Subject: Driverless container carriers for our terminal

We run a container terminal and are automating the run between quay cranes and stacks. We need a driverless, battery-electric flat carrier, without a cab, at 30 a year as the lanes convert. We want the first few at work next season, and our own truck fitters will maintain them.

Each carries 70 t: two 20 ft boxes, one 40 ft or one 45 ft, to ISO 668. The cranes set boxes down up to 80 mm off to either side. Nobody will be there to lock or lash them, yet they must not slide, even if the carrier stops because its power fails.

Laden, it must hold 6 m/s in fenced lanes that slope by up to 1.5%. Either end must be able to lead. It has to turn within an outer radius of 13 m, and shift a metre sideways in 5 m of travel without turning. Keep it within 17 m by 3.3 m, with the loading surface no higher than 1.7 m. The paving takes 28 t an axle, standing, and has settled by up to 80 mm within two metres.

We expect 40 km between charges, half of it laden, and a recharge within two hours from our plug-in DC chargers (up to 750 V, 250 A). The lanes have buried transponders, and we have satellite correction and a radio network.

ISO 3691-4 applies. Where staff are on foot we want 2 m/s, and the carrier must stop before it reaches anyone, including someone lying on the ground. It works day and night in rain and salt air.

The designer's answer:

**Four axles, and a spine between the wheels**

I start with weight. A steel frame, axles and battery for this job will come to about 30 t, so the laden carrier weighs 100 t. At 28 t an axle, three axles are too few. Four carry 25 t each, or 12.5 t a wheel, which a 14.00-24 port tyre is rated for at 25 km/h; 6 m/s is 21.6 km/h.

That tyre is 1,360 mm high and shapes the frame. Girders laid over the wheels would need 1,360 for the tyre, 53 for axle travel and 420 for their own depth. That is 1,833 mm, over the 1.7 m limit. So I put two box girders between the wheels, 450 mm either side of the centre line, with outriggers and plates reaching over the tyres. The deck then lies at 1,515, and the landing strips at 1,530. At full lock a tyre's inner edge sweeps in to about 680 from the centre line at the girders' underside; their bottom flanges end at 590.

Amidships, where no axle is in the way, the girders deepen to 500 mm. Even with all 70 t standing at mid-length, the pair sees 343 kN × 3.83 m / 9.8 million mm³ = 134 MPa, plus its own weight. S355 yields at 345, so it is enough for a standing load. At 30 a year no press tool pays, so the frame is cut plate and sawn tube, welded and painted. Bolt patterns that cross several pieces are drilled after welding. The outrigger pockets have 30 mm drains.

**Boxes that nobody locks**

Twistlocks need the box to land within a centimetre or two, and three box lengths need several sets of them. With 80 mm of crane error I choose fixed guides. The side guides stand 2,490 apart, which leaves 26 mm a side. Their ribs lean back 68 mm towards the top, so they catch a box 94 mm off centre. End guides 13,763 apart hold a 45 ft box. Eight sprung posts, 6,170 between faces, locate the 20 ft boxes and sink up to 150 mm under a longer one. Boxes rest on wear-steel strips along the girders, and their corner castings hang free.

Friction does the rest, so I limit every stop to 1.5 m/s². On the slope that needs a friction of 0.15 + 0.015 = 0.17, or 0.2 in a bend with 0.1 g across. Spring-applied drum brakes on all eight wheels give 8 × 20 kN m / 0.68 m = 235 kN, against the 165 kN needed. Oil releases them, so a dead vehicle brakes. A valve that senses deceleration, and needs no current, then keeps that stop gentle.

**Settled paving**

Hydraulic suspension would equalise the axles well, but it holds 100 t on seals. Slipper leaf springs are familiar to truck fitters. Between the two axles of a pair, a rocker with 250 mm arms swings ±25°. Its ends move about 106 mm each way and each axle centre half of that, so neighbouring axles can stand 106 mm apart in height. Between its springs an axle beam carries 122.6 kN × 0.71 m = 87 kN m. On the two outer axles a 200 × 300 × 16 tube takes that at about 80 MPa; the two driven ones are welded from 20 mm plate, to house the differential.

**Steering all eight wheels**

Eight independent steering drives would allow any angle, but the brief asks for only one metre in five. One double-rod cylinder an axle, with two tie rods, will do. The inside wheel turns 35° and the outside one 30°. The turning centre lies 4.65 / tan 35° + 0.8 = 7.4 m from the carrier's centre line, and the outermost corner, a sensor arm, sweeps 11.6 m. Crabbing at 15° shifts it a metre in 3.7 m. The steering arms lean 11° on the outer axles and 14° on the inner ones, so that all wheels roll round nearly one centre.

The tyre's centre stands 360 mm outside the kingpin axis, and the kingpin bushes are 378 apart. Each bush therefore takes about 122.6 × 360 / 378 = 117 kN, or 19 MPa on an 80 mm pin, which suits greased bronze. The axle's ends and the knuckles are thick flame-cut plate, welded, and then faced and bored. Their seats are cut in separate set-ups, so the gap between them varies. I leave a nominal 3 mm for stainless shims, chosen at assembly, to set 0.3 mm of float.

Each hub turns on two taper roller bearings with load centres at 210 and 376 mm from the kingpin axis; the tyre's lies between them, at 360. At 240 a year, a sand-cast ductile iron hub and a drop-forged spindle justify their pattern and die.

**Drive and energy**

Taking rolling resistance as 1.5%, the slope at full speed needs 0.03 × 981 = 29 kN. Two 110 kW motors give 2 × 110 × 0.91 / 6 = 33 kN. Peak pull is 94 kN, while the two inner axles carry 50 t and grip with 147 kN at a friction of 0.3. Driving all four axles would add parts for nothing. A 5:1 bevel gear and 5:1 planetary hubs make 25:1, so the motor turns at 2,110 rpm at 6 m/s. With the second reduction in the hub, the half shafts see only a fifth of the wheel torque.

Rolling takes 4.1 kWh/km laden and 1.2 empty, or 106 kWh over the 40 km. With losses, stops and auxiliaries I allow 185. Six iron-phosphate modules hold 614 V × 460 Ah = 282 kWh, of which 80% is 226. They hang amidships in a box under the girders, where both ends stay alike and the weight is shared evenly. Eight M20 bolts hold the box, and it comes out sideways on a pallet truck.

Four cabinets beside the box separate drive, control, cooling and oil. Cables run along one side of the spine and hoses along the other, through edged windows in the cross members, with a free loop at each axle. Motors, gears, brakes, cylinders, leaf springs, valves and electronics are bought, apart from one control board for the valves.

**People on the ground**

Six safety scanners hang upside down and sweep at 180 mm, under everything but the tyres and one another, low enough for someone lying down. From 2 m/s the carrier needs 2² / (2 × 1.5) = 1.3 m, plus 0.6 m for 0.3 s of response. A 4 m field from the front scanner reaches at least 2.8 m beyond the bumper across the carrier's full width. The bumper has a contact mat and 150 mm of stroke. It cannot absorb a 2 m/s stop, so it is only the last resort.

**Building and servicing**

The frame is welded, drilled and painted first. Axles are built on the bench, complete but for their wheels, raised and pinned in. Cabinets, battery, wheels, ends and deck fittings follow, then cables and hoses. Four jacking posts between the wheels bear 245 kN each, at 155 MPa, when a laden carrier is lifted evenly; how unevenly the jacks may share it has to be worked out. The pivots have grease nipples, and the longest hatch weighs 20 kg.

**Check against the brief**

- Payload of 70 t: frame and axles bear it standing and centred, at 134 MPa plus own weight and at 80, against 345. Fatigue of their welds isn't shown and must be worked out before release. Tyres missed: they stand exactly at their 12.5 t rating, and some exceed it in a bend or under an uneven load. They must give way to tyres rated for 14 t, half of a 28 t axle; larger ones may cost deck height. Their maker must agree to what a bend adds, and they are to be tested.
- Two 20 ft boxes, one 40 ft or one 45 ft: met; 6,058, 12,192 and 13,716 mm fit between faces 6,170, 12,760 and 13,763 apart.
- Boxes 80 mm off sideways: met, 94.
- No sliding: to be tested on wet steel, at a friction of 0.2. A stop in a bend needs all of that, so the strips must get a face with more grip. Holding the ends of a 40 ft box, should friction fail, is missed so far.
- 6 m/s on 1.5%: to be tested; 33 kN against 29.
- Either end leading: met; both have the same axles, scanners, lamps and antenna.
- Turning radius: met, 11.6 m of 13. Sideways shift: met, 3.7 m of 5.
- Size: met, 15.2 × 2.93 m of 17 × 3.3. Loading surface: met at 1.53 m of 1.7 with the present tyres; to be checked with the new ones.
- Axle load: 25 t by estimate with the load centred; to be tested by weighing the first unit. If the payload's centre lies more than 0.65 m fore or aft of the middle, the nearer axles pass 28 t (0.65 × 70 / 7.66 = 6 t more on a pair), so we must ask the terminal whether it can limit that.
- Settled paving: met along the lane, 106 mm between neighbouring axles, but missed by the low scanners' clearance. To be tested where only one side has sunk, since springs, tyres and frame must then take up the twist.
- Range of 40 km: to be tested. Recharge: 226 kWh at 153 kW takes 1.5 h before any taper; to be tested.
- Stopping for people: missed beside the wheels, where the tyres hide part of the ground from the low scanners; to be tested ahead, 1.9 m against 2.8. The 2 m/s is missed when crabbing or steering beyond 10°, where I hold it to 0.3 m/s. Low scanners must be added at the four corners to see past the tyres; their fields have to be worked out.
- Transponders, satellite and radio: receivers are fitted; to be tested with the terminal's own systems.
- Rain, darkness and salt air: to be tested.
- ISO 3691-4: to be tested on the whole carrier.
- Upkeep by truck fitters: to be tested on the first units. We must ask whether they are trained for 614 V.
- First units next season: to be tested against the suppliers' dates. The hub and saddle patterns and the spindle die must be ordered first, those for hub and spindle as soon as the tyres are chosen.

These weak spots stay open:

- A 40 ft box has 284 mm free at each end, and only friction holds it. Holding its ends is missed so far: four more sprung posts must stand 56 mm from them. Their housings would come within 48 mm of the outer posts', so how to weld them in and reach them has to be worked out.
- The posts have no lead-in; a 20 ft box more than 56 mm off lengthwise, or a 40 ft one more than 284, pushes them down. A switch on each post must bar driving until the crane has set the box down with every post that should hold it standing. That is missed so far: the switches' leads and inputs have to be worked out, as all 25 sockets of the safety controller are taken. How often it needs a second try is to be tested, as the brief gives no lengthwise error.
- An outer side guide reaches yield at its foot, 345 MPa, with 240 kN on its tip. A hard crane blow will bend it. The terminal has yet to tell us how hard its cranes strike, and the ribs must be thickened to suit.
- Steering gives 35 kN m an axle straight ahead but only about 21 at full lock. Laden tyres at rest may need more than that, so their need has to be worked out with the tyre maker, and a larger cylinder fitted if it is over 21; full lock at a standstill is then to be tested.
- The steering arm passes 6 mm under the axle's end plate. Wear of the lower kingpin bush's flange closes that gap, so a wear limit must be set.
- The low scanners clear the ground by 138 mm before tyres and springs settle. A pair of axles in an 80 mm dip takes 80 × 10.56 / 7.66 = 110 of that at its end, and lifts the other end by 80 × 2.9 / 7.66 = 30. With the 42 of scanner below its beam that makes 182, and a load presses the tyres by more than the 18 left under someone lying down, about 200 high; so the brackets must move up and down, to keep every low scanner, at the corners too, at its height over the ground.

The model that follows doesn't have these changes yet. Tyres, welds, landing strips, side guides, steering cylinders, posts, switches, scanner brackets and corner scanners must be settled before we release it.

design.py (build123d, millimetres) builds the pieces and their assembly, and ends with product, the parts list, where each made piece names the folder of its shop programs. Part 1 of 6:

FILE: design.py
"""Four-axle battery-electric container carrier, 70 t. x runs along it, axle 1 is at -x; both ends are alike."""

import math
from collections import namedtuple
from functools import cache

from build123d import *


# ---- Main sizes
DECK, HALF = 1515, 1350  # deck height, half width
AXLE_Z, PAIR_X, PAIR_HALF = 680, 3830, 820  # axle height, middle of an axle pair, half its spacing
PAYLOAD_KG = 70000

# ---- Frame: two box girders, cross members, outriggers
GIRDER_Y, WEB, WEB_GAP, FLANGE = 450, 20, 118, 30  # girder section
WEB_Y = (GIRDER_Y - (WEB_GAP + WEB) / 2, GIRDER_Y + (WEB_GAP + WEB) / 2)
GIRDER_IN, GIRDER_OUT = WEB_Y[0] - WEB / 2, WEB_Y[1] + WEB / 2
SPINE, TOP_IN, BOTTOM_W = 620, 320, 280  # edges of the top flange, width of the bottom one
GIRDER_END, WEB_SPLICE, FLANGE_SPLICE = 6880, 2900, 2700
SOFFIT, BELLY, RAMP, RAMP_R = 1095, 1015, (1950, 2230), 120  # underside over the axles and amidships
WEB_TOP, WEB_FOOT = DECK - FLANGE, SOFFIT + FLANGE
CROSS_X, WINDOW, WINDOW_Y = (1000, 2025, 2440, PAIR_X, 5220, 5760, 6400), (260, 220), 195  # cross members and their cable windows
CROSS_MEMBERS, WINDOW_Z, CROSS_FLANGE_W = (0, *CROSS_X, *(-x for x in CROSS_X)), (WEB_TOP + WEB_FOOT) / 2, 320
TOP_T, TIP_T, FENDER_T = 20, 15, 15  # outrigger top, outrigger tip, plate over the wheels
TIP_Y = HALF - TIP_T
INNER, INNER_FOOT = (1680, 2370), 1340  # inner outrigger: from, to; underside
OUTER, OUTER_FOOT, OUTER_INSET = (5280, 5770), 1240, 50
FENDER = (2420, 5150)
JACK_POST, JACK_PAD, JACK_FOOT = (180, 100, 8), (220, 140, 15), 1215  # under each trough, between the wheels
HAND_HOLE, HAND_HOLE_X, HAND_HOLE_Y = 200, (1880, 2190), (760, 1020)
LIFT_HOLE, LIFT_HOLE_Y = 120, 1150
BRACE_TOP, BRACE_FOOT, BRACE_Z = 480, 305, 1380  # trough between the wheels of a pair: half lengths, underside
BRACE_RIB_X, DRAIN, DRAIN_X, DRAIN_Y = JACK_POST[0] / 2 - 5, 30, 160, (580, 1285)  # ribs over the jack post's walls; drains at both ends of every pocket
END_BEAM, END_WALL, EDGE_W, EDGE_H, EDGE_END = 220, 20, 60, 180, 7045
END_X, EDGE_IN = GIRDER_END + END_BEAM / 2, HALF - EDGE_W
FLANGE_END = GIRDER_END + 1.3  # the top flange runs on to the end beam's round corner, and the end guides stand against it
POST_DRAIN, POST_DRAIN_Y = 20, GIRDER_Y + 50  # under each drop post, beside the bumper's slide
HATCH_W, HATCH_T, HATCH_LONG, HATCH_SHORT, HATCH_GAP, HATCH_SCREW_Y = 840, 8, 1140, 390, 8, 402
HATCH_ROW = (HATCH_LONG, HATCH_SHORT, HATCH_SHORT, HATCH_LONG, HATCH_LONG, HATCH_LONG, HATCH_SHORT, HATCH_LONG)
HATCHES = [(sum(HATCH_ROW[:k]) + size / 2, size) for k, size in enumerate(HATCH_ROW)]
HATCH_SCREWS = {HATCH_LONG: (-500, 500), HATCH_SHORT: (0,)}
HATCH_SCREW_X = [x + dx for x, size in HATCHES for dx in HATCH_SCREWS[size]]

# ---- Guides and stops, for ISO 668 containers: 2,438 wide; 6,058, 12,192 or 13,716 long
GUIDE_H, GUIDE_KNEE, GUIDE_ROOT, RIB = 365, 175, 1245, 25  # welded to the deck: a side guide bears 240 kN at its tip, an end guide 330
RIB_EDGE, GUIDE_PROP = 35, 190  # props inside the outrigger carry the two middle ribs
END_GUIDE_Y, END_GUIDE_W, END_GUIDE_D, END_RIB_PITCH = 390, 220, 150, 95
PAD, PAD_Y, PAD_PITCH = (1710, 170, 15), 525, 1720  # landing strips on the girders, under the container's load transfer areas, ISO 1496-1
PAD_X, PAD_SCREW_X, PAD_SCREW_Y = [(k + 0.5) * PAD_PITCH for k in range(GIRDER_END // PAD_PITCH)], (-750, -250, 250, 750), 570
STOP_X, STOP_BOX, STOP_FOOT, STOP_PLATE, STOP_GUIDE_Z, COLLAR_T = (150, 6440), 180, 1250, 10, 1410, 20
STOP_Y = SPINE + STOP_BOX / 2
PLUNGER, PLUNGER_TOP, PLUNGER_CAP, STOP_TRAVEL = (120, 80, 10), 1670, 18, 150  # it sinks under a longer container
PLUNGER_FOOT, STEM_L = STOP_FOOT + STOP_PLATE + STOP_TRAVEL, 445
STOP_SPRING = dict(wire=5, outer=55, active_coils=24, free_length=490, fitted_length=PLUNGER_TOP - PLUNGER_CAP - STOP_FOOT - STOP_PLATE)

# ---- Suspension, from the axle's centre, +x toward its fixed hanger
LEAF_W, LEAF_T, LEAF_FLAT, LEAVES, LEAF_RISE = 110, 26, 170, (640, 625, 480, 360, 240), 17  # 114 kN each at rated load, 160 in a turn at the controller's limit of 0.1 g
BEAM_W, BEAM_H, BEAM_TOP, BEAM_WALL, SEAT_T = 200, 300, 65, 16, 15  # 87 kN m between the springs at rated load: 80 MPa
BEAM_FOOT, LEAF_TOP = BEAM_TOP - BEAM_H, BEAM_TOP + SEAT_T + LEAF_T * len(LEAVES)
SLIPPER_X, SLIPPER_D, SLIPPER_L, EYE_SLOT, EYE_T = 570, 56, WEB_GAP - 2, (545, 610), 12
SLIPPER_BUSH, SLIPPER_SEAL, SLIPPER_HEAD, SLIPPER_SCREWS = (35, 41, 50), (35, 41, 4), (78, 10), (-30, 30)
SLIPPER_Z = LEAF_TOP + LEAF_RISE + SLIPPER_D / 2
HANGER_TOP = SOFFIT - AXLE_Z
ROCKER_ARM, ROCKER_LIFT, ROCK = PAIR_HALF - SLIPPER_X, 30, 25
ROCKER_Z = SLIPPER_Z + ROCKER_LIFT
ROCKER_NOSE = 51.5  # meets the girder at the end of the swing
ROCKER_HUB, ROCKER_HUB_L, PIVOT_T, PIVOT_GAP, PIVOT_SCREW = 110, 168, 20, 180, 52
PIVOT_BUSH = ROCKER_PIN_D, PIVOT_BORE, _, _, _ = 70, 80, 70, 90, 5  # bore, outside, length, flange, its thickness
ROD_HANGER, ROD_AXLE, ROD_BOLT, ROD_SHANK, ROD_FORK = (SLIPPER_X, 50), (185, -35), 24, 25, 66
U_X, U_Y, U_D, U_BEND, CLAMP_T, SADDLE_T = 126, 68, 24, 36, 60, 25  # the U bolts are tightened to 200 kN a leg
SADDLE, SADDLE_HOLE, SADDLE_DRAFT, U_GROOVE = (2 * U_X + 80, 130, 35), 32, 2, U_D + 2  # the saddle is SADDLE_T thick under its two grooves
U_TOP, U_FOOT = LEAF_TOP + SADDLE_T + U_D / 2, BEAM_FOOT - CLAMP_T - 35
SEAT_L, SEAT_LAND = SADDLE[0], 20  # the seat reaches past both U bolts; the ribs under its ends run on as a land for its welds
SEAT_RIB_X, SEAT_RIB_COPE, SEAT_RIB_RISE = SEAT_L / 2 + SEAT_LAND, 14, 40  # a rib's outer edge; its copes clear the tube's corners and the banjo's strap and sole

# ---- Axle, steering and hub; u is measured outward from the kingpin
KINGPIN_Y, BEAM_END, END_T, END_W, END_Z = 800, 600, 70, 240, 255
STEER, STEER_OUTSIDE, CRAB = 35, 30, 15  # lock of the wheel inside a turn, and of its mate; in crab the two differ by about 1 degree
EAR_Z, EAR_T, EAR_R, EAR_W, KNUCKLE_EAR_T, END_FLOAT = (-165, 97), 88, 72, 200, 76, 0.3  # the lower ear is flush with the end plate's foot, under which the steering arm swings
FACING, TOOLING = 2, 9  # seats are spot-faced that deep after welding; holes by which a plate is screwed down to be milled
GROOVE, ROOT_FACE = 35, 4  # double bevel for a full-penetration weld, ISO 9692-1
KINGPIN_BUSH = KINGPIN_D, BUSH_D, BUSH_L, _, THRUST_T = 80, 95, 80, 130, 10  # the lower one's flange takes the wheel's load
SHIM_BORE, SHIM_D, SHIM_T = KINGPIN_D + 0.5, 146, 3  # between the upper bush and the knuckle; it reaches past the V-ring's lip
BUSH_Z = EAR_Z[0] - EAR_T, EAR_Z[1] + EAR_T
LOWER_Z, UPPER_Z = BUSH_Z[0] - THRUST_T, BUSH_Z[1] + THRUST_T + END_FLOAT + SHIM_T  # inner faces of the knuckle's ears
KNUCKLE_U, KNUCKLE_W, KNUCKLE_Z, KINGPIN_SCREW, KINGPIN_HEAD = (75, 150), 300, (-348, 288), 56, (140, 15)
RECESS_D, RECESS_U, NECK_D, RING_LUG = 224, 90, 130, 16  # the reducer's seat in the knuckle
RING_LUGS = 8
ARM, ARM_R, ARM_WAIST, ARM_TOOLING, BALL_NECK, STUD_D = 350, 55, (150, 195, 45), (110, 190, 280), 45, 45
IDLE_ARM, DRIVEN_ARM = -11, 14  # Ackermann angles: the outer axles' arms point to the vehicle's middle and lean in, the inner axles' point away and lean out
RAM_X, RAM_Z, RAM_EYE, RAM_STROKE, RAM_PORT = -300, LOWER_Z + BALL_NECK, 530, 185, 90  # the ram and its tie rods lie in one plane
RAM_FOOT_X, RAM_FOOT_Y, RAM_BOLT_Z, BRACKET_T = -220, 240, 95, 50
RAM_FOOT = RAM_BOLT_Z + 20
BANJO_T, BANJO_R, BANJO_HOLE, BANJO_PCD, BANJO_SEAT, STRAP_W = 20, 45, 330, 370, (404, 1), BEAM_W + 24
BANJO, CARRIER_SEAT = [(130, 215), (320, BEAM_TOP - BANJO_T)], BEAM_W / 2 - BANJO_SEAT[1]
OIL_PLUGS = [(-290, -20), (290, -20)]  # to fill by and to find the level, (y, z)
MOTOR_X, MOTOR_L, MOTOR_D, MOTOR_BOLT, MOTOR_SPIGOT = 320, 430, 380, 165, (180, 6)
HUB_RATIO, BEVEL_RATIO = 5, 5
SPINDLE_FLANGE_D, SPINDLE_FLANGE_U, SPINDLE_PCD, SPINDLE_BOLTS, SPINDLE_BORE = 290, 180, 258, 16, 74
BEARING_BORE, BEARING_D, BEARING_W, HUB_SEAL = 140, 210, 45, (180, 210, 15)
HUB_U, INNER_U, OUTER_U = 195, 211, 330  # the bearings' load centres, at 210 and 376, straddle the tyre's: 111 kN on the outer one, L10 160,000 km laden
WASHER_U, NUT_U, SPINDLE_END = OUTER_U + BEARING_W, 387, 407
HUB_FLANGE_U, DISC_U, DISC_T, HUB_NOSE_U, CAP_T, CAP_U, TYRE_U = 320, 350, 14, 372, 14, 435, 360
STUD_PCD, STUDS, SPIGOT, HUB_FLANGE_D, CAP_PCD = 335, 10, 280.8, 400, 246  # ISO 4107 wheel mounting, with M24 x 1.5 studs
BRAKE_PCD, BRAKE_BOLT_ANGLES = 340, (54, 78, 102, 126)
TYRE_R, TYRE_HALF, RIM_SEAT, RIM_LIP, BEAD = AXLE_Z, 190, 305, 330, 140  # 14.00-24

# ---- Battery box and cabinets
BOX_X, BOX_FOOT, BOX_T, LID_DROP, LID_X, LID_Y, SHEET = 1010, 235, 10, 50, 1075, 1358, 3
BOX_Y, BOX_FLOOR = HALF - SHEET, BOX_FOOT + BOX_T
RAIL_W, RAIL_T, RAIL_X, RAIL_BOLTS, RAIL_PIN_X = 200, 25, 1180, [(x, y) for x in (-1130, 1130) for y in (-40, 40)], 600
RAIL_Z = BELLY - RAIL_T
POST, POST_W, POST_WALL, LID_SCREW_X = 50, 90, 6, (-900, -450, 0, 450, 900)
LEDGE, LEDGE_T, LEDGE_OUT, LEDGE_SCREW, GASKET_W = 50, 10, 23, 12, 20  # strips under both edges of each rail carry lids and roof, on foam tape
COVER_Z, LID_RIB, LID_RIB_X = RAIL_Z + 2 * SHEET, (40, 5), range(-660, 661, 330)  # top of lids and roof; ribs under a lid, on which a man may stand
ROOF_Y, LID_IN = GIRDER_Y - RAIL_W / 2, GIRDER_Y + RAIL_W / 2
LID_SCREW_Y, ROOF_SCREW_Y = (LID_IN + LEDGE_SCREW, BOX_Y - POST / 2), (LEDGE_SCREW - ROOF_Y, ROOF_Y - LEDGE_SCREW)
BOX_VENT, BOX_VENT_AT = 90, (-550, 910)
BOX_PORT, BOX_PORT_Z, BOX_PORT_SCREWS, PORT_PITCH, DISCONNECT_D = 120, 850, [(y, z) for y in (-135, 135) for z in (-60, 60)], 56, 105  # plugs in the end walls
POST_X = (BOX_T + POST_W / 2 - BOX_X, -235, 510, BOX_X - BOX_T - POST_W / 2)
HINGE_D, HINGE_OFF, HINGE_HALF, DOOR_SWING = 16, 9, 50, 110  # weld-on hinges, and their axis from door and frame
LOCK_OFF, LOCK_L, LOCK_SCREW, LOCK_FLANGE, KEY_HOLE, TONGUE = 28, 18, 20, 6, 16, (52, 18, 4)  # quarter-turn locks, and their axis from the frame's edge
BOX_HINGE_X, BOX_HINGE_Z, BOX_LOCK_Z, DOOR_TOP = (*POST_X[1:3], BOX_X - BOX_T / 2), (350, 820), 700, 940
BOX_LOCK_X = [x + POST_W / 2 + LOCK_OFF for x in POST_X[:3]]
DOORS = [(a, b - HINGE_OFF) for a, b in zip((3 - BOX_X, *(x + HINGE_OFF for x in BOX_HINGE_X)), BOX_HINGE_X)]
MODULE, MODULE_Y, MODULE_SCREW, BEARER, BEARER_WALL, BEARER_X = (1700, 320, 480), (165, 740, 1090), 110, 80, 10, 880
CAB_X, CAB_FOOT, CAB_W, CAB_BACK, CAB_H = 1630, 215, 850, 640, 985
CAB_D, CAB_Y, CAB_FLOOR, FOOT_T = HALF - CAB_BACK, (HALF + CAB_BACK) / 2, 12, 8
CAB_BOLT_X, CAB_BOLT_Z, CAB_PORT, CAB_PORT_Z = 250, (120, 850), 170, 690
CAB_RAIL, DOORWAY, FOAM_T = (800, 60, 15), (750, 900), 4.5  # doubler at each row of bolts; clear opening; seals, squeezed to 3
EARTH_D, EARTH_L, HOLDER_H = 25, 25, 45  # earth studs, cable holders
DOOR_RIM, COVER_PLAY, CAB_HINGE_Z, CAB_LOCK_Z = 45, 2, (130, 780), 640  # door and lid clear the shell by that play a side
LID_PIN, LID_PIN_D, LATCH_Y, LATCH_Z = (-325, 955), 10, 245, (835, 885)  # the lid's pins are the heads of two cap screws
BAY_X, BAY_Y, BAY_HOLES = 195, 150, (135, 120)  # four bays on each cabinet's floor
ISOLATOR_Y, ISOLATOR_HOLES, ISOLATOR_H = 200, [(0, -70), (0, 70)], 150  # between the two front bays
CAB_BUTTON, BUTTON_HOLE = (130, 860), 22.3  # (y, z) of the stop button in each cabinet's side
FAN_D, FAN_Z, DUCT, DUCT_Z = 300, 330, (720, 420), 365  # the chiller blows through a duct that covers all the slots of the back wall
RADIATOR, RADIATOR_X, RADIATOR_SCREWS = (180, 600, 480), CROSS_X[-2], [(x, y) for x in (-120, 120) for y in (-120, 120)]  # hangs in free air under each end
RADIATOR_PORTS = [(y, -60) for y in (-260, -190, 190, 260)] + [(260, -140)]  # (y, z): four for coolant, one for its supply
INLET_AT, INLET_DROP, INLET_L, INLET_SCREWS = (5540, 1325, 1160), 80, 90, [(x, y) for x in (-50, 50) for y in (-50, 50)]  # charging inlet, on the far side
SOCKET_H, UNIT_H, CHILLER_H, LOW_UNIT_H, CASE_H, MODULE_SOCKET_X, MODULE_NIPPLE_X = 15, 380, 490, 260, 140, 780, 680
BOARD, BOARD_HOLES, STANDOFF = (210, 120, 1.6), [(x, y) for x in (-99, 0, 99) for y in (-54, 54)], 10
BOARD_PLUGS = {"supply": (82, 52), "steering": (-49.5, 52), "brakes": (19, 52), "enable": (42, 52), "status": (72, -52), "computer": (18, -52), "bus": (39, -52),
               **{f"sensor {k + 1}": (21 * k - 81, -52) for k in range(4)}}
JUNCTION, JUNCTION_SCREWS, JUNCTION_PITCH, JUNCTION_INLETS = (120, 420, 140), [(y, z) for y in (-228, 228) for z in (-45, 45)], 20, (-50, 0, 50)  # behind each end beam

# ---- Ends
FASCIA_X, FASCIA_R, FASCIA_FOOT, FASCIA_BACK, FASCIA_STEP = 7470, 280, 695, 7052, (7145, 1045)
VISOR_X, VISOR_R, VISOR_BAND, SHELF_X = 7530, 310, DECK - EDGE_H, 7260
NOTCH, VISOR_EDGE = [(20, 1145), (80, 965)], [(140, 925), (260, 905), (450, 900), (760, 918)]  # (y, z) of the visor's lower edge
VISOR_CORNER = [945, 953, 965, 982, 1015, 1080, 1170, 1280, 1328, VISOR_BAND]  # its height at each 10 degrees round the corner
SHELF_T, ARM_TUBE, TUBE_WALL, ARM_Y, ARM_END, SHELF_SCREW_X = 5, 60, 8, (250, 1150), 7400, (7285, 7370)
SHELF_Z = DECK - SHELF_T
LUG_AT, LUG_Z, LUG_T = (7415, 340), 775, 15  # the fascia's foot is bolted to a stay there
SLOT, SLOT_Y, SLOT_Z, MARKER_X, MARKER_Z = (170, 45), 880, 795, 7165, 1485
LAMP, LAMP_X, LAMP_Y, LAMP_SCREW = (110, 360, 160), 7365, 910, 130
HEADLAMP_Y, AERIAL_Y, BUTTON_AT, FOOT_SCREW, SENSOR_LEAD, LEAD_HOLE = 650, 500, (7272, 1030), 25, (7300, 1230), 16
SENSOR_ARM_AT, SENSOR_ARM_TURN, SENSOR_REACH, SENSOR_RISE, SENSOR_ARM_T = (7385, 1235), 58, 195, 116, 8
BUMPER_X, BUMPER_BACK, BUMPER_BOW, BUMPER_FOOT, BUMPER_H, BUMPER_T, FACING_T = 7560, 7460, 50, 480, 210, 3, 10
MAT_T, MAT_LEAD_Y, MAT_OUTLET = 10, -700, 15  # contact mat behind the facing
BUMPER_Z, BUMPER_STROKE = BUMPER_FOOT + BUMPER_H / 2, 150
CARRIER_X, CARRIER_H, CARRIER_D, CARRIER_T, CARRIER_Y, DROP = 7030, 200, 160, 8, 1200, 100
CARRIER_FOOT, HANGER_X, BUMP_STOP_Y = BUMPER_Z - CARRIER_H / 2, 6410, 560
SLIDE_D, SLIDE_BUSH, SLIDE_OUTSIDE, SLIDE_L, SLIDE_NECK = 49, (50, 55, 40), 76, 130, 100  # a rod under each girder, in two housings; its play takes up the welding's errors
SLIDE_X = (HANGER_X - SLIDE_NECK, CARRIER_X - SLIDE_NECK)  # rear ends of the housings
SPRING_X = SLIDE_X[1] + SLIDE_L
BUMPER_SPRING = dict(wire=5, outer=66, active_coils=24, free_length=690, fitted_length=BUMPER_BACK - SPRING_X)  # 330 N each, 500 at the end of the stroke; the bushes drag 450 N at most
SCANNER_AT, ANTENNA_X, ANTENNA_SCREWS = (7150, 1230), 6970, [(x, y) for x in (6895, 6975) for y in (-380, 380)]
SCAN_Z, SCAN_DROP = 180, 110  # six scanners hang upside down and sweep under all but the tyres, low enough for a lying man (ISO 3691-4)
LANE_SCANNER, SCANNER_BRACKET, SCANNER_KNEE = (6730, SCAN_Z + SCAN_DROP), (130, 12), 6820  # (x, z) of the foot of the one on the centre line at each end
FLANK_OUT, FLANK_Y, FLANK_Z, FLANK_T = 70, 65, SCAN_Z + SCAN_DROP - CAB_FOOT, 5  # one on each cabinet's wall, toward the battery box
CARRIER_LEADS, CARRIER_LEAD_Z = {"antenna": 200, "mat": MAT_LEAD_Y}, 630  # where their leads are held
SKIN_T, STAY, STAY_X, STAY_FOOT, SKIRT_BOLT_Z = 4, 60, (6137, 6832), 790, (830, 950)
PANEL_X, PANEL_Z, STRIP_Z = (5785, 7040), (1103, VISOR_BAND), (1048, 1095)
SKIRT = [(5650, 1040), (5650, 868), (5965, 860), (6280, 478), (6985, 478), (7140, 695), (7140, 1040)]
STEP_X, STEP_Z, STEP_D = (6455, 6850), (570, 722), 45

S355, S235, CRMO, WEAR, IRON, ALLOY, STAINLESS = "structural steel S355", "mild steel S235", "alloy steel 42CrMo4", "wear steel 450 HB", "ductile iron", "aluminium 5052-H32", "stainless steel 316"
WHITE, GREY, SLATE, DARK, BLACK, BRIGHT = "#e9e9e9 paint", "#b9b9b9 paint", "#78787a paint", "#3c3c3e paint", "#262626 paint", "ground steel"
PIECES, MAKERS = {}, {}


def piece(**entry):
    """Lists the piece that the function below builds; make_end_top_flange gives End top flange."""
    def listed(make):
        name = make.__name__[5:].replace("_", " ").capitalize()
        PIECES[name], MAKERS[name] = entry if "bought" in entry else dict(folder=make.__name__[5:], **entry), cache(make)
        return MAKERS[name]
    return listed


def made(material, finish, **more):
    return piece(material=material, finish=finish, **more)


def bought(what, material, finish, grams, **more):
    return piece(bought=what, material=material, finish=finish, grams=grams, **more)


def thread(d, pitch, start, end, male=False):
    return {"male": male, "d": d, "pitch": pitch, "from": list(start), "to": list(end)}


def outline(*points):
    return Polygon(*points, align=None)


def span(x0, x1, y0, y1, mode=Mode.ADD):
    return Polygon((x0, y0), (x1, y0), (x1, y1), (x0, y1), align=None, mode=mode)


def holes(d, points):
    with Locations(*points):
        Circle(d / 2, mode=Mode.SUBTRACT)


def block(x0, x1, y0, y1, z0, z1, mode=Mode.ADD):
    with Locations((x0, y0, z0)):
        Box(x1 - x0, y1 - y0, z1 - z0, align=Align.MIN, mode=mode)


def boss(d, start, way, length, mode=Mode.ADD):
    add(Solid.make_cylinder(d / 2, length, Plane(start, z_dir=way)), mode=mode)


def bore(d, start, way, length):
    boss(d, start, way, length, Mode.SUBTRACT)


def circle_of(d, count, start=0.0):
    return [(d / 2 * math.cos(a), d / 2 * math.sin(a)) for a in (math.radians(start + 360 * k / count) for k in range(count))]


def tapped(d, core, start, way, length, spare):
    """A blind thread, and the drilled hole that runs on under it."""
    bore(d, start, way, length)
    bore(core, start, way, length + spare)


def sector(r, first, last, z0, z1, mode=Mode.ADD):
    with Locations(Location((0, 0, z0), (0, 0, first))):
        Cylinder(r, z1 - z0, last - first, align=(Align.NONE, Align.NONE, Align.NONE), mode=mode)


def both_ways(points):
    """An outline that is symmetric about its upright axis, from its right half."""
    return [*points, *((-x, y) for x, y in reversed(points))]


def box_section(w, h, wall):
    """Cold-formed hollow section, EN 10219."""
    RectangleRounded(w, h, 2 * wall)
    RectangleRounded(w - 2 * wall, h - 2 * wall, wall, mode=Mode.SUBTRACT)


def rounded(points, radii):
    """A face through the points, each corner with its radius."""
    face = Face(Wire.make_polygon([Vector(*p) for p in points]))
    for corner, r in zip(points, radii):
        face = face.fillet_2d(r, [face.vertices().sort_by_distance(Vector(*corner))[0]]) if r else face
    return face


def beside(points, t):
    """The line that runs t to the left of the given one."""
    p = [Vector(*q) for q in points]
    n = [Vector(a.Y - b.Y, b.X - a.X).normalized() for a, b in zip(p, p[1:])]
    return [tuple(c + (u + v) * (t / (1 + u.dot(v))))[:2] for c, u, v in zip(p, n[:1] + n, n + n[-1:])]


def folded(points, t, r):
    """Section of a folded sheet: the points run along one face, the metal lies to their left, r is the inner radius."""
    left = [(b[0] - a[0]) * (c[1] - b[1]) > (b[1] - a[1]) * (c[0] - b[0]) for a, b, c in zip(points, points[1:], points[2:])]
    return rounded([*points, *beside(points, t)[::-1]], [0, *(r + t * k for k in left), 0, 0, *(r + t * (not k) for k in left[::-1]), 0])


def turned(profile):
    """Half section of a round piece, (radius, z), to revolve about z."""
    return Plane.XZ * Face(Wire.make_polygon([Vector(*p) for p in profile]))


def ring(bore_d, outer_d, length, edge=1.0):
    """Half section of a bush with lead-in chamfers."""
    a, b = bore_d / 2, outer_d / 2
    return [(a + edge, 0), (b - edge, 0), (b, edge), (b, length - edge), (b - edge, length), (a + edge, length), (a, length - edge), (a, edge)]


def lead_in(d, start, way, edge=1.0):
    """Chamfers the mouth of a bore."""
    add(Solid.make_cone(d / 2 + edge, d / 2, edge, Plane(start, z_dir=way)), mode=Mode.SUBTRACT)


def flanged_bush(bore_d, outer_d, length, flange_d, flange):
    """Half section as sold, with its play and its press: the flange stands on z = 0, the body points down."""
    a, b, c, tip = bore_d / 2 + 0.04, outer_d / 2 + 0.045, flange_d / 2, flange - length
    return [(a + 1, tip), (b - 1, tip), (b, tip + 3), (b, 0), (c, 0), (c, flange - 1), (c - 1, flange), (a + 1, flange), (a, flange - 1), (a, tip + 1)]


def collared(profile, d, start, end):
    """The same bush with a collar on its outside."""
    r = profile[2][0]
    return [*profile[:3], (r, start), (d / 2, start), (d / 2, end), (r, end), *profile[3:]]


# ======== Frame
BELLY_LINE = both_ways([(RAMP[0], BELLY), (RAMP[1], SOFFIT), (FLANGE_SPLICE, SOFFIT)][::-1])[::-1]


@made(S355, GREY)
def make_belly_flange():
    with BuildPart() as p:
        with BuildSketch(Plane.XZ):
            add(folded(BELLY_LINE, FLANGE, RAMP_R))
        extrude(amount=BOTTOM_W / 2, both=True)
        for x, y in RAIL_BOLTS:
            bore(20, (x, y, BELLY), (0, 0, 1), FLANGE)  # M20, battery rail
        for x in (-RAIL_PIN_X, RAIL_PIN_X):
            bore(25, (x, 0, BELLY), (0, 0, 1), FLANGE)  # centring pin
    return p.part


@made(S355, GREY)
def make_bottom_flange():
    with BuildPart() as p:
        with BuildSketch():
            span(0, GIRDER_END - FLANGE_SPLICE, -BOTTOM_W / 2, BOTTOM_W / 2)
        extrude(amount=FLANGE)
    return p.part


@made(S355, SLATE)
def make_middle_web():
    foot = [(-WEB_SPLICE, WEB_FOOT), *beside(BELLY_LINE, FLANGE)[1:-1], (WEB_SPLICE, WEB_FOOT)]
    with BuildPart() as p:
        with BuildSketch(Plane.XZ):
            add(rounded([*foot, (WEB_SPLICE, WEB_TOP), (-WEB_SPLICE, WEB_TOP)], [0, RAMP_R + FLANGE, RAMP_R + 20, RAMP_R + 20, RAMP_R + FLANGE]))
        extrude(amount=WEB / 2, both=True)
    return p.part


@made(S355, SLATE)
def make_end_web():
    with BuildPart() as p:
        with BuildSketch(Plane.XZ):
            span(0, GIRDER_END - WEB_SPLICE, 0, WEB_TOP - WEB_FOOT)
        extrude(amount=WEB / 2, both=True)
    return p.part


@made(S355, DARK)
def make_diaphragm():  # inside the girder, over each hanger
    with BuildPart() as p:
        with BuildSketch(Plane.YZ) as s:
            Rectangle(WEB_GAP, WEB_TOP - WEB_FOOT)
            chamfer(s.vertices(), 15)  # clears the seams and vents the box
        extrude(amount=WEB / 2, both=True)
    return p.part


def pad_screws():
    return [x + dx for x in PAD_X for dx in PAD_SCREW_X]


@made(S355, WHITE)
def make_middle_top_flange():
    with BuildPart() as p:
        with BuildSketch():
            span(-FLANGE_SPLICE, FLANGE_SPLICE, TOP_IN, SPINE)
            holes(8, [(s * x, HATCH_SCREW_Y) for x in HATCH_SCREW_X if x < FLANGE_SPLICE for s in (-1, 1)])  # M8
            holes(12, [(s * x, PAD_SCREW_Y) for x in pad_screws() if x < FLANGE_SPLICE for s in (-1, 1)])  # M12
        extrude(amount=FLANGE)
    return p.part


@made(S355, WHITE)
def make_end_top_flange():
    with BuildPart() as p:
        with BuildSketch():
            span(FLANGE_SPLICE, FLANGE_END, TOP_IN, SPINE)
            holes(8, [(x, HATCH_SCREW_Y) for x in HATCH_SCREW_X if x > FLANGE_SPLICE])  # M8
            holes(12, [(x, PAD_SCREW_Y) for x in pad_screws() if x > FLANGE_SPLICE])  # M12
        extrude(amount=FLANGE)
    return p.part


@made(S355, DARK)
def make_cross_member():
    with BuildPart() as p:
        with BuildSketch(Plane.YZ) as s:
            Rectangle(2 * GIRDER_IN, WEB_TOP - WEB_FOOT)
            chamfer(s.vertices(), 15)
            with GridLocations(2 * WINDOW_Y, 0, 2, 1):
                RectangleRounded(*WINDOW, 40, mode=Mode.SUBTRACT)
        extrude(amount=WEB / 2, both=True)
    return p.part


@bought("edge protector for 20 mm plate, closed to a ring", "rubber EPDM", "black rubber", 200)
def make_window_edging():
    with BuildPart() as p:
        with BuildSketch(Plane.YZ):
            RectangleRounded(WINDOW[0] + 4, WINDOW[1] + 4, 42)
        extrude(amount=WEB / 2 + 3, both=True)
        with BuildSketch(Plane.YZ):  # the groove that takes the plate
            Rectangle(WINDOW[0] + 10, WINDOW[1] + 10)
            RectangleRounded(*WINDOW, 40, mode=Mode.SUBTRACT)
        extrude(amount=WEB / 2, both=True, mode=Mode.SUBTRACT)
        with BuildSketch(Plane.YZ):
            RectangleRounded(WINDOW[0] - 8, WINDOW[1] - 8, 36)
        extrude(amount=WEB, both=True, mode=Mode.SUBTRACT)
    return p.part


def cable_holder(d):
    block(-15, 15, -12, 12, 0, HOLDER_H + d / 2 + 6)
    bore(d + 0.2, (0, -12, HOLDER_H), (0, 1, 0), 24)


@bought("weld-on hose clamp with rubber lining, 14 mm", "steel", "zinc steel", 120)
def make_hose_holder():
    with BuildPart() as p:
        cable_holder(14)
    return p.part


@bought("weld-on cable clamp with rubber lining, 8 mm", "steel", "zinc steel", 110)
def make_cable_holder():
    with BuildPart() as p:
        cable_holder(8)
    return p.part


@bought("weld-on earth boss M8 with bolt and serrated washer", "stainless steel", "steel", 95)
def make_earth_stud():
    with BuildPart() as p:
        boss(EARTH_D, (0, 0, 0), (0, 0, 1), EARTH_L)
    return p.part


@made(S355, GREY)
def make_radiator_flange():  # the cross flange under which a radiator hangs
    with BuildPart() as p:
        add(make_cross_flange())
        for x, y in RADIATOR_SCREWS:
            bore(10, (x, y, 0), (0, 0, 1), FLANGE)  # M10
    return p.part


@made(S355, GREY)
def make_cross_flange():  # ties the bottom flanges together and takes the hangers' side loads
    with BuildPart() as p:
        with BuildSketch():
            Rectangle(CROSS_FLANGE_W, 2 * GIRDER_Y - BOTTOM_W)
        extrude(amount=FLANGE)
    return p.part


def outrigger_web(foot):
    """From the girder's web, under its top flange, out to the tip plate."""
    return outline((GIRDER_OUT, foot + TIP_T), (TIP_Y, foot + TIP_T), (TIP_Y, DECK - TOP_T), (SPINE, DECK - TOP_T), (SPINE, WEB_TOP), (GIRDER_OUT, WEB_TOP))


@made(S355, GREY)
def make_inner_outrigger_web():
    with BuildPart() as p:
        with BuildSketch(Plane.YZ):
            outrigger_web(INNER_FOOT)
            holes(100, [(690, 1422), (910, 1425)])
        extrude(amount=WEB / 2, both=True)
    return p.part


@made(S355, DARK)
def make_outer_outrigger_web():
    with BuildPart() as p:
        with BuildSketch(Plane.YZ):
            outrigger_web(OUTER_FOOT)
            holes(100, [(690, 1400), (910, 1400)])
        extrude(amount=WEB / 2, both=True)
    return p.part


def drains(origin):
    return [(x, y - origin) for x in (-DRAIN_X, DRAIN_X) for y in DRAIN_Y]


@made(S355, DARK)
def make_inner_outrigger_sole():
    with BuildPart() as p:
        with BuildSketch():
            Rectangle(INNER[1] - INNER[0], TIP_Y - GIRDER_OUT)
            holes(DRAIN, drains((GIRDER_OUT + TIP_Y) / 2))
        extrude(amount=TIP_T)
    return p.part


@made(S355, DARK)
def make_outer_outrigger_sole():
    with BuildPart() as p:
        with BuildSketch():
            Rectangle(OUTER[1] - OUTER[0] - OUTER_INSET, TIP_Y - GIRDER_OUT)
            holes(DRAIN, drains((GIRDER_OUT + TIP_Y) / 2))
        extrude(amount=TIP_T)
    return p.part


@made(S355, DARK)
def make_inner_outrigger_tip():
    with BuildPart() as p:
        with BuildSketch(Plane.XZ):
            span(0, INNER[1] - INNER[0], 0, DECK - TOP_T - INNER_FOOT)
        extrude(amount=TIP_T / 2, both=True)
    return p.part


@made(S355, DARK)
def make_outer_outrigger_tip():
    with BuildPart() as p:
        with BuildSketch(Plane.XZ):
            span(0, OUTER[1] - OUTER[0], 0, DECK - TOP_T - OUTER_FOOT)
        extrude(amount=TIP_T / 2, both=True)
    return p.part


def rib_places(ends):
    """Four ribs, evenly spaced, from the guide's middle."""
    pitch = (ends[1] - ends[0] - 2 * RIB_EDGE) / 3
    return [k * pitch for k in (-1.5, -0.5, 0.5, 1.5)]


def guide_prop(foot):
    """Between sole, tip and top; its corner lets water by."""
    top = DECK - TOP_T
    outline((TIP_Y - GUIDE_PROP, foot + TIP_T), (TIP_Y - 20, foot + TIP_T), (TIP_Y, foot + TIP_T + 20), (TIP_Y, top), (TIP_Y - GUIDE_PROP, top))


@made(S355, DARK)
def make_inner_guide_prop():
    with BuildPart() as p:
        with BuildSketch(Plane.YZ):
            guide_prop(INNER_FOOT)
        extrude(amount=WEB / 2, both=True)
    return p.part


@made(S355, DARK)
def make_outer_guide_prop():
    with BuildPart() as p:
        with BuildSketch(Plane.YZ):
            guide_prop(OUTER_FOOT)
        extrude(amount=WEB / 2, both=True)
    return p.part


@made(S355, WHITE)
def make_inner_outrigger_top():
    with BuildPart() as p:
        with BuildSketch():
            span(INNER[0], FENDER[0], SPINE, HALF)
            holes(HAND_HOLE, [(x, y) for x in HAND_HOLE_X for y in HAND_HOLE_Y])
        extrude(amount=TOP_T)
    return p.part


@made(S355, WHITE)
def make_outer_outrigger_top():
    with BuildPart() as p:
        with BuildSketch():
            span(FENDER[1], OUTER[1], SPINE, HALF)
            with Locations((5480, 905)):
                RectangleRounded(230, 430, 80, mode=Mode.SUBTRACT)  # hand hole
        extrude(amount=TOP_T)
    return p.part


@made(S355, GREY)
def make_gusset():
    with BuildPart() as p:
        with BuildSketch(Plane.XZ):
            outline((0, 0), (0, -135), (15, -135), (120, -12), (120, 0))
        extrude(amount=TIP_T / 2, both=True)
    return p.part


@made(S355, WHITE)
def make_fender():
    with BuildPart() as p:
        with BuildSketch():
            span(FENDER[0] - PAIR_X, FENDER[1] - PAIR_X, SPINE, HALF)
            holes(LIFT_HOLE, [(0, LIFT_HOLE_Y)])
        extrude(amount=FENDER_T)
    return p.part


BRACE_LINE = both_ways([(BRACE_TOP, DECK - FENDER_T - BRACE_Z), (BRACE_FOOT, 0)])[::-1]


@made(S355, GREY)
def make_brace_trough():
    top, foot = BRACE_LINE[0], BRACE_LINE[1]
    slope = math.atan2(top[1], foot[0] - top[0])
    short = FENDER_T * math.cos(slope)  # the inner edge of each flank meets the fender
    ends = [(top[0] + short / math.tan(slope), top[1] - short), foot]
    with BuildPart() as p:
        with BuildSketch(Plane.XZ):
            add(folded([*ends, *((-x, z) for x, z in ends[::-1])], FENDER_T, 40))
        extrude(amount=GIRDER_OUT - TIP_Y)
        for turn, x in ((math.degrees(slope), ends[0][0]), (180 - math.degrees(slope), -ends[0][0])):
            with Locations(Location((x, 0, ends[0][1]), (0, turn, 0))):
                Box(60, 2 * (SPINE - GIRDER_OUT), 40, mode=Mode.SUBTRACT)  # notch for the top flange
        for x, y in drains(GIRDER_OUT):
            bore(DRAIN, (x, y, 0), (0, 0, 1), FENDER_T)
    return p.part


@made(S355, GREY)
def make_brace_rib():  # with trough, fender and knee it makes a box that bears 245 kN on the jack at 155 MPa
    floor, top = BRACE_Z + FENDER_T, DECK - FENDER_T
    with BuildPart() as p:
        with BuildSketch(Plane.YZ):
            outline((GIRDER_OUT, floor + 25), (GIRDER_OUT + 25, floor), (TIP_Y - 25, floor), (TIP_Y, floor + 25), (TIP_Y, top), (SPINE, top), (SPINE, WEB_TOP), (GIRDER_OUT, WEB_TOP))  # its corners let water by
        extrude(amount=WEB / 2, both=True)
    return p.part


@made(S355, DARK)
def make_brace_knee():  # from the jack post down to the girder's bottom flange, in line with its diaphragm
    post = LIFT_HOLE_Y - JACK_POST[1] / 2
    with BuildPart() as p:
        with BuildSketch(Plane.YZ):
            outline((GIRDER_OUT, WEB_FOOT + 15), (GIRDER_OUT + 15, WEB_FOOT), (GIRDER_Y + BOTTOM_W / 2, WEB_FOOT), (post, BRACE_Z - 80), (post, BRACE_Z), (GIRDER_OUT, BRACE_Z))
        extrude(amount=WEB / 2, both=True)
    return p.part


@made(S355, WHITE)
def make_jack_post():
    with BuildPart() as p:
        with BuildSketch():
            box_section(*JACK_POST)
        extrude(amount=BRACE_Z - JACK_FOOT)
    return p.part


@made(S355, DARK)
def make_jack_pad():
    with BuildPart() as p:
        with BuildSketch():
            RectangleRounded(*JACK_PAD[:2], 15)
            holes(20, [(0, 0)])  # takes the jack's spigot and vents the post
        extrude(amount=-JACK_PAD[2])
    return p.part


@made(S355, DARK)
def make_brace_tip():
    with BuildPart() as p:
        with BuildSketch(Plane.XZ):
            outline(*BRACE_LINE)
        extrude(amount=TIP_T / 2, both=True)
    return p.part


@made(S355, WHITE)
def make_end_beam():  # between the two bulkheads
    with BuildPart() as p:
        with BuildSketch(Plane.XZ):
            box_section(END_BEAM, END_BEAM, END_WALL)
        extrude(amount=END_GUIDE_Y - WEB / 2, both=True)
        for y, z in JUNCTION_SCREWS:
            bore(8, (-END_BEAM / 2, y, z), (1, 0, 0), END_WALL)  # M8
    return p.part


@made(S355, WHITE)
def make_end_bulkhead():  # keeps the end beam square under an end guide; the tubes are bevelled and welded to it right through, and ground flush
    with BuildPart() as p:
        with BuildSketch(Plane.XZ):
            RectangleRounded(END_BEAM, END_BEAM, 2 * END_WALL)
            holes(DRAIN, [(0, END_WALL + (DRAIN - END_BEAM) / 2)])  # vents and drains the middle tube
        extrude(amount=WEB / 2, both=True)
    return p.part


@made(S355, WHITE)
def make_outer_end_beam():
    with BuildPart() as p:
        with BuildSketch(Plane.XZ):
            box_section(END_BEAM, END_BEAM, END_WALL)
        extrude(amount=EDGE_IN - END_GUIDE_Y - WEB / 2)
    return p.part


@made(S355, DARK)
def make_edge_beam():
    with BuildPart() as p:
        with BuildSketch(Plane.YZ):
            box_section(EDGE_W, EDGE_H, 5)
        extrude(amount=EDGE_END - OUTER[1])
    return p.part


def hatch(size):
    RectangleRounded(size - HATCH_GAP, HATCH_W, 15)
    holes(9, [(x, s * HATCH_SCREW_Y) for x in HATCH_SCREWS[size] for s in (-1, 1)])
    holes(90, [(0, 0)])  # hand hole


@made(ALLOY, WHITE)
def make_long_hatch():  # 20 kg, for one man to lift
    with BuildPart() as p:
        with BuildSketch():
            hatch(HATCH_LONG)
        extrude(amount=HATCH_T)
    return p.part


@made(ALLOY, WHITE)
def make_short_hatch():
    with BuildPart() as p:
        with BuildSketch():
            hatch(HATCH_SHORT)
        extrude(amount=HATCH_T)
    return p.part


# ======== Guides, pads and container stops
@made(S355, WHITE)
def make_inner_guide_back():
    with BuildPart() as p:
        with BuildSketch(Plane.XZ):
            Rectangle(INNER[1] - INNER[0], GUIDE_H, align=(Align.CENTER, Align.MIN))
        extrude(amount=TIP_T / 2, both=True)
    return p.part


@made(S355, WHITE)
def make_outer_guide_back():
    with BuildPart() as p:
        with BuildSketch(Plane.XZ):
            Rectangle(OUTER[1] - OUTER[0], GUIDE_H, align=(Align.CENTER, Align.MIN))
        extrude(amount=TIP_T / 2, both=True)
    return p.part


@made(S355, GREY)
def make_guide_rib():
    depth = TIP_Y - GUIDE_ROOT
    with BuildPart() as p:
        with BuildSketch(Plane.YZ):
            add(rounded([(0, GUIDE_KNEE), (0, 0), (depth, 0), (depth, GUIDE_H), (depth - 22, GUIDE_H)], [200]))
        extrude(amount=RIB / 2, both=True)
    return p.part


@made(S355, GREY)
def make_end_guide_back():
    with BuildPart() as p:
        with BuildSketch(Plane.YZ):
            Rectangle(END_GUIDE_W, GUIDE_H, align=(Align.CENTER, Align.MIN))
        extrude(amount=TIP_T)
    return p.part


@made(S355, GREY)
def make_end_guide_rib():
    depth = END_GUIDE_D - TIP_T
    with BuildPart() as p:
        with BuildSketch(Plane.XZ):
            add(rounded([(0, GUIDE_KNEE), (0, -8), (depth, -8), (depth, GUIDE_H), (depth - 25, GUIDE_H)], [100]))
            with Locations((END_X - FLANGE_END, -END_BEAM / 2)):
                RectangleRounded(END_BEAM, END_BEAM, 2 * END_WALL, mode=Mode.SUBTRACT)  # its toe follows the end beam's corner
        extrude(amount=RIB / 2, both=True)
    return p.part


@made(WEAR, WHITE)
def make_landing_strip():
    with BuildPart() as p:
        with BuildSketch():
            RectangleRounded(*PAD[:2], 15)
        extrude(amount=PAD[2])
        with Locations(*((x, PAD_SCREW_Y - PAD_Y, PAD[2]) for x in PAD_SCREW_X)):
            CounterSinkHole(13.5 / 2, 26.9 / 2, counter_sink_angle=90)
    return p.part


@made(S355, GREY)
def make_stop_floor():
    with BuildPart() as p:
        with BuildSketch():
            span(-STOP_BOX / 2, STOP_BOX / 2, GIRDER_OUT - STOP_Y, STOP_BOX / 2)
            holes(18, [(0, 0)])
            holes(16, [(0, 62), (0, -62)])  # drains
        extrude(amount=STOP_PLATE)
    return p.part


@made(S355, GREY)
def make_stop_housing():
    with BuildPart() as p:
        with BuildSketch():
            box_section(STOP_BOX, STOP_BOX, 6)
        extrude(amount=STOP_GUIDE_Z - STOP_FOOT - STOP_PLATE)
    return p.part


@made(S355, GREY)
def make_stop_neck():  # between the two collars that guide the plunger
    with BuildPart() as p:
        with BuildSketch():
            box_section(STOP_BOX, STOP_BOX, 6)
        extrude(amount=DECK - STOP_GUIDE_Z - 2 * COLLAR_T)
    return p.part


@made(S355, GREY)
def make_stop_collar():
    with BuildPart() as p:
        with BuildSketch():
            RectangleRounded(STOP_BOX, STOP_BOX, 12)
            RectangleRounded(PLUNGER[0] + 2, PLUNGER[1] + 2, 2 * PLUNGER[2], mode=Mode.SUBTRACT)
        extrude(amount=COLLAR_T)
    return p.part


@made(S355, GREY)
def make_stop_plunger():
    with BuildPart() as p:
        with BuildSketch():
            box_section(*PLUNGER)
        extrude(amount=PLUNGER_TOP - PLUNGER_CAP - PLUNGER_FOOT)
    return p.part


@made(S355, GREY, threads=[thread(16, 2, (0, 0, 0), (0, 0, PLUNGER_CAP))])
def make_stop_cap():
    with BuildPart() as p:
        with BuildSketch():
            RectangleRounded(*PLUNGER[:2], 2 * PLUNGER[2])
            holes(16, [(0, 0)])  # M16
        extrude(amount=PLUNGER_CAP)
    return p.part


@made("spring steel", "blackened steel")
def make_stop_spring():
    with BuildPart() as p:
        with BuildSketch():
            Circle(STOP_SPRING["outer"] / 2)
            Circle(STOP_SPRING["outer"] / 2 - STOP_SPRING["wire"], mode=Mode.SUBTRACT)
        extrude(amount=STOP_SPRING["fitted_length"])
    return p.part


# ======== Suspension: slipper leaf springs with a rocker between the axles of a pair
def slipper_holes(x, z):
    """Bored in line after welding."""
    holes(SLIPPER_BUSH[0], [(x, z)])
    holes(8, [(x + dx, z) for dx in SLIPPER_SCREWS])  # M8, lock the pin

@made(S355, BLACK)
def make_hanger_cheek():
    x, z = ROD_HANGER
    with BuildPart() as p:
        with BuildSketch(Plane.XZ):
            add(rounded([(x - 55, z - 50), (x + 55, z - 50), (x + 165, HANGER_TOP), (x - 165, HANGER_TOP)], [50, 50]))
            slipper_holes(SLIPPER_X, SLIPPER_Z)
            holes(ROD_SHANK, [ROD_HANGER])
        extrude(amount=WEB / 2, both=True)
    return p.part


@made(S355, GREY)
def make_pivot_cheek():
    top = HANGER_TOP - ROCKER_Z
    with BuildPart() as p:
        with BuildSketch(Plane.XZ):
            add(rounded([(-70, -85), (70, -85), (190, top), (-190, top)], [60, 60]))
            holes(ROCKER_PIN_D, [(0, 0)])
            holes(10, [(-PIVOT_SCREW, 0), (PIVOT_SCREW, 0)])  # M10, locks the pin
        extrude(amount=PIVOT_T / 2, both=True)
    return p.part


@made(S355, GREY)
def make_rocker_cheek():
    noses = [(s * ROCKER_ARM, -ROCKER_LIFT) for s in (-1, 1)]
    with BuildPart() as p:
        with BuildSketch(Plane.XZ):
            outline(*both_ways([(50, 80), (ROCKER_ARM, ROCKER_NOSE - 5 - ROCKER_LIFT), (ROCKER_ARM, 5 - ROCKER_NOSE - ROCKER_LIFT), (50, -100)]))
            with Locations(*noses):
                Circle(ROCKER_NOSE)
            holes(ROCKER_HUB + 1, [(0, 0)])
            for nose_at in noses:
                slipper_holes(*nose_at)
        extrude(amount=WEB / 2, both=True)
    return p.part


ROCKER_HUB_PROFILE = collared(ring(PIVOT_BORE, ROCKER_HUB, ROCKER_HUB_L, 1.5), ROCKER_HUB + 8, (ROCKER_HUB_L - WEB_GAP) / 2, (ROCKER_HUB_L + WEB_GAP) / 2)
NIPPLE_FLAT = ROCKER_HUB / 2 + 3  # on the hub's collar, facing down
SLIPPER_PROFILE = ring(SLIPPER_BUSH[1], SLIPPER_D, SLIPPER_L, 1)


def flanged_pin(d, length, head_d, head):
    """Half section: the head stands on z = 0, the shank points down and has a lead-in."""
    return [(0, -length), (d / 2 - 1.5, -length), (d / 2, 4 - length), (d / 2, 0), (head_d / 2 - 1, 0), (head_d / 2, 1), (head_d / 2, head - 1), (head_d / 2 - 1, head), (0, head)]


def groove(d, z, width):
    revolve(turned([(d / 2, z), (d, z), (d, z + width), (d / 2, z + width)]), mode=Mode.SUBTRACT)


RELIEF, PIN_PLAY = 3, 0.06  # under the head of a ground pin; its play, e7, of which its pressed bush leaves 0.06 at least
NIPPLE, GREASE_WAY, GREASE_OUTLET = 8, 7, 4  # M8 x 1; every pivot is greased between its bushes or behind its bush, and the grease leaves past the seals
GREASE_AT = WEB + WEB_GAP / 2
GREASE_RUN = SLIPPER_HEAD[1] + GREASE_AT - 4  # from the end of a slipper pin's thread
ROCKER_PIN_PROFILE = flanged_pin(ROCKER_PIN_D - PIN_PLAY, PIVOT_GAP + 2 * PIVOT_T + 4, 128, 12)
SLIPPER_PIN_PROFILE = flanged_pin(SLIPPER_BUSH[0] - PIN_PLAY, WEB_GAP + 2 * WEB + 4, *SLIPPER_HEAD)


@made(S355, BLACK)
def make_rocker_hub():  # bored after its cheeks are welded on
    with BuildPart() as p:
        revolve(turned(ROCKER_HUB_PROFILE))
        bore(NIPPLE, (0, NIPPLE_FLAT, ROCKER_HUB_L / 2), (0, -1, 0), NIPPLE_FLAT)
        block(-20, 20, NIPPLE_FLAT, ROCKER_HUB, ROCKER_HUB_L / 2 - 10, ROCKER_HUB_L / 2 + 10, Mode.SUBTRACT)
    return p.part


@bought("grease nipple DIN 71412-A M8 x 1", "stainless steel", "steel", 5, threads=[thread(NIPPLE, 1, (0, 0, 0), (0, 0, -5.5), True)])
def make_grease_nipple():
    with BuildPart() as p:
        with BuildSketch():
            RegularPolygon(4.5, 6, major_radius=False)
        extrude(amount=3)
        revolve(turned([(0, -5.5), (NIPPLE / 2, -5.5), (NIPPLE / 2, 0), (2.4, 0), (2.4, 6), (3.25, 7.5), (2, 9.5), (0, 9.5)]))
    return p.part


def face_seal(d, gap):
    """A V-ring, drawn free: 2.5% under the bush's flange that it grips, and its lip 0.7 into the face that it runs on."""
    r, grip = d / 2, round(0.975 * d / 2, 1)
    return [(grip, 0), (r + 5.5, 0), (r + 5.5, gap / 2), (r + 3, gap / 2), (r + 7, gap + 0.7), (r + 5.5, gap + 0.7), (r, gap / 2 + 0.5), (grip, gap / 2)]


@bought("V-ring seal for a 90 mm flange, 6 mm fitted, NBR", "rubber NBR", "black rubber", 8)
def make_pivot_seal():
    with BuildPart() as p:
        revolve(turned(face_seal(PIVOT_BUSH[3], (PIVOT_GAP - ROCKER_HUB_L) / 2)))
    return p.part


@bought("grease seal 35 x 41 x 4, NBR", "rubber NBR", "black rubber", 4)
def make_slipper_seal():
    (a, b), width = (d / 2 for d in SLIPPER_SEAL[:2]), SLIPPER_SEAL[2]
    with BuildPart() as p:
        revolve(turned([(a + 1, 0), (b, 0), (b, width), (b - 1, width), (b - 1, 1), (a + 1.6, 1), (a + 0.4, width), (a - 0.4, width - 0.5)]))
    return p.part


@bought("flanged bronze bush with grease grooves 70 x 80 x 70, flange 90 x 5, ISO 4379", "bronze", "bronze", 720)
def make_pivot_bush():
    with BuildPart() as p:
        revolve(turned(flanged_bush(*PIVOT_BUSH)))
    return p.part


@made(CRMO, "blackened steel")
def make_rocker_pin():
    with BuildPart() as p:
        revolve(turned(ROCKER_PIN_PROFILE))
        groove(ROCKER_PIN_D - 1, -RELIEF, RELIEF)
        for y in (-PIVOT_SCREW, PIVOT_SCREW):
            bore(11, (0, y, 0), (0, 0, 1), 12)
    return p.part


@made(CRMO, "blackened steel")
def make_slipper():  # the hardened roller on which a spring's end bears
    with BuildPart() as p:
        revolve(turned(SLIPPER_PROFILE))
    return p.part


@bought("bronze bush with grease grooves 35 x 41 x 50, ISO 4379", "bronze", "bronze", 150)
def make_slipper_bush():  # two in each roller: 16 MPa at rated load
    with BuildPart() as p:
        revolve(turned(ring(SLIPPER_BUSH[0] + 0.06, SLIPPER_BUSH[1] + 0.07, SLIPPER_BUSH[2], 0.8)))
    return p.part


@made(CRMO, "blackened steel")
def make_slipper_pin():
    with BuildPart() as p:
        revolve(turned(SLIPPER_PIN_PROFILE))
        groove(SLIPPER_BUSH[0] - 1, -RELIEF, RELIEF)
        for x in SLIPPER_SCREWS:
            bore(9, (x, 0, 0), (0, 0, 1), SLIPPER_HEAD[1])
        tapped(NIPPLE, GREASE_WAY, (0, 0, SLIPPER_HEAD[1]), (0, 0, -1), 8, GREASE_RUN)
        with Locations((0, 0, SLIPPER_HEAD[1] - 8 - GREASE_RUN)):
            Cone(0, GREASE_WAY / 2, 0.3 * GREASE_WAY, align=(Align.CENTER, Align.CENTER, Align.MAX), mode=Mode.SUBTRACT)  # the drill's point
        bore(GREASE_OUTLET, (0, 0, -GREASE_AT), (1, 0, 0), SLIPPER_BUSH[0])  # on the neutral axis, between the bushes
    return p.part


def fitted_bolt(length):
    """The thread starts 35 from the tip; the plain shank carries the shear."""
    with BuildPart() as p:
        add(hexagon_bolt(ROD_BOLT, length))
        boss(ROD_SHANK - 0.01, (0, 0, 0), (0, 0, -1), length - 35)
    return p.part


@bought("fitted bolt DIN609 M24x190, 10.9", "steel", "blackened steel", 830, threads=[thread(ROD_BOLT, 3, (0, 0, -155), (0, 0, -190), True)])
def make_long_fitted_bolt():
    return fitted_bolt(190)


@bought("fitted bolt DIN609 M24x140, 10.9", "steel", "blackened steel", 640, threads=[thread(ROD_BOLT, 3, (0, 0, -105), (0, 0, -140), True)])
def make_short_fitted_bolt():
    return fitted_bolt(140)
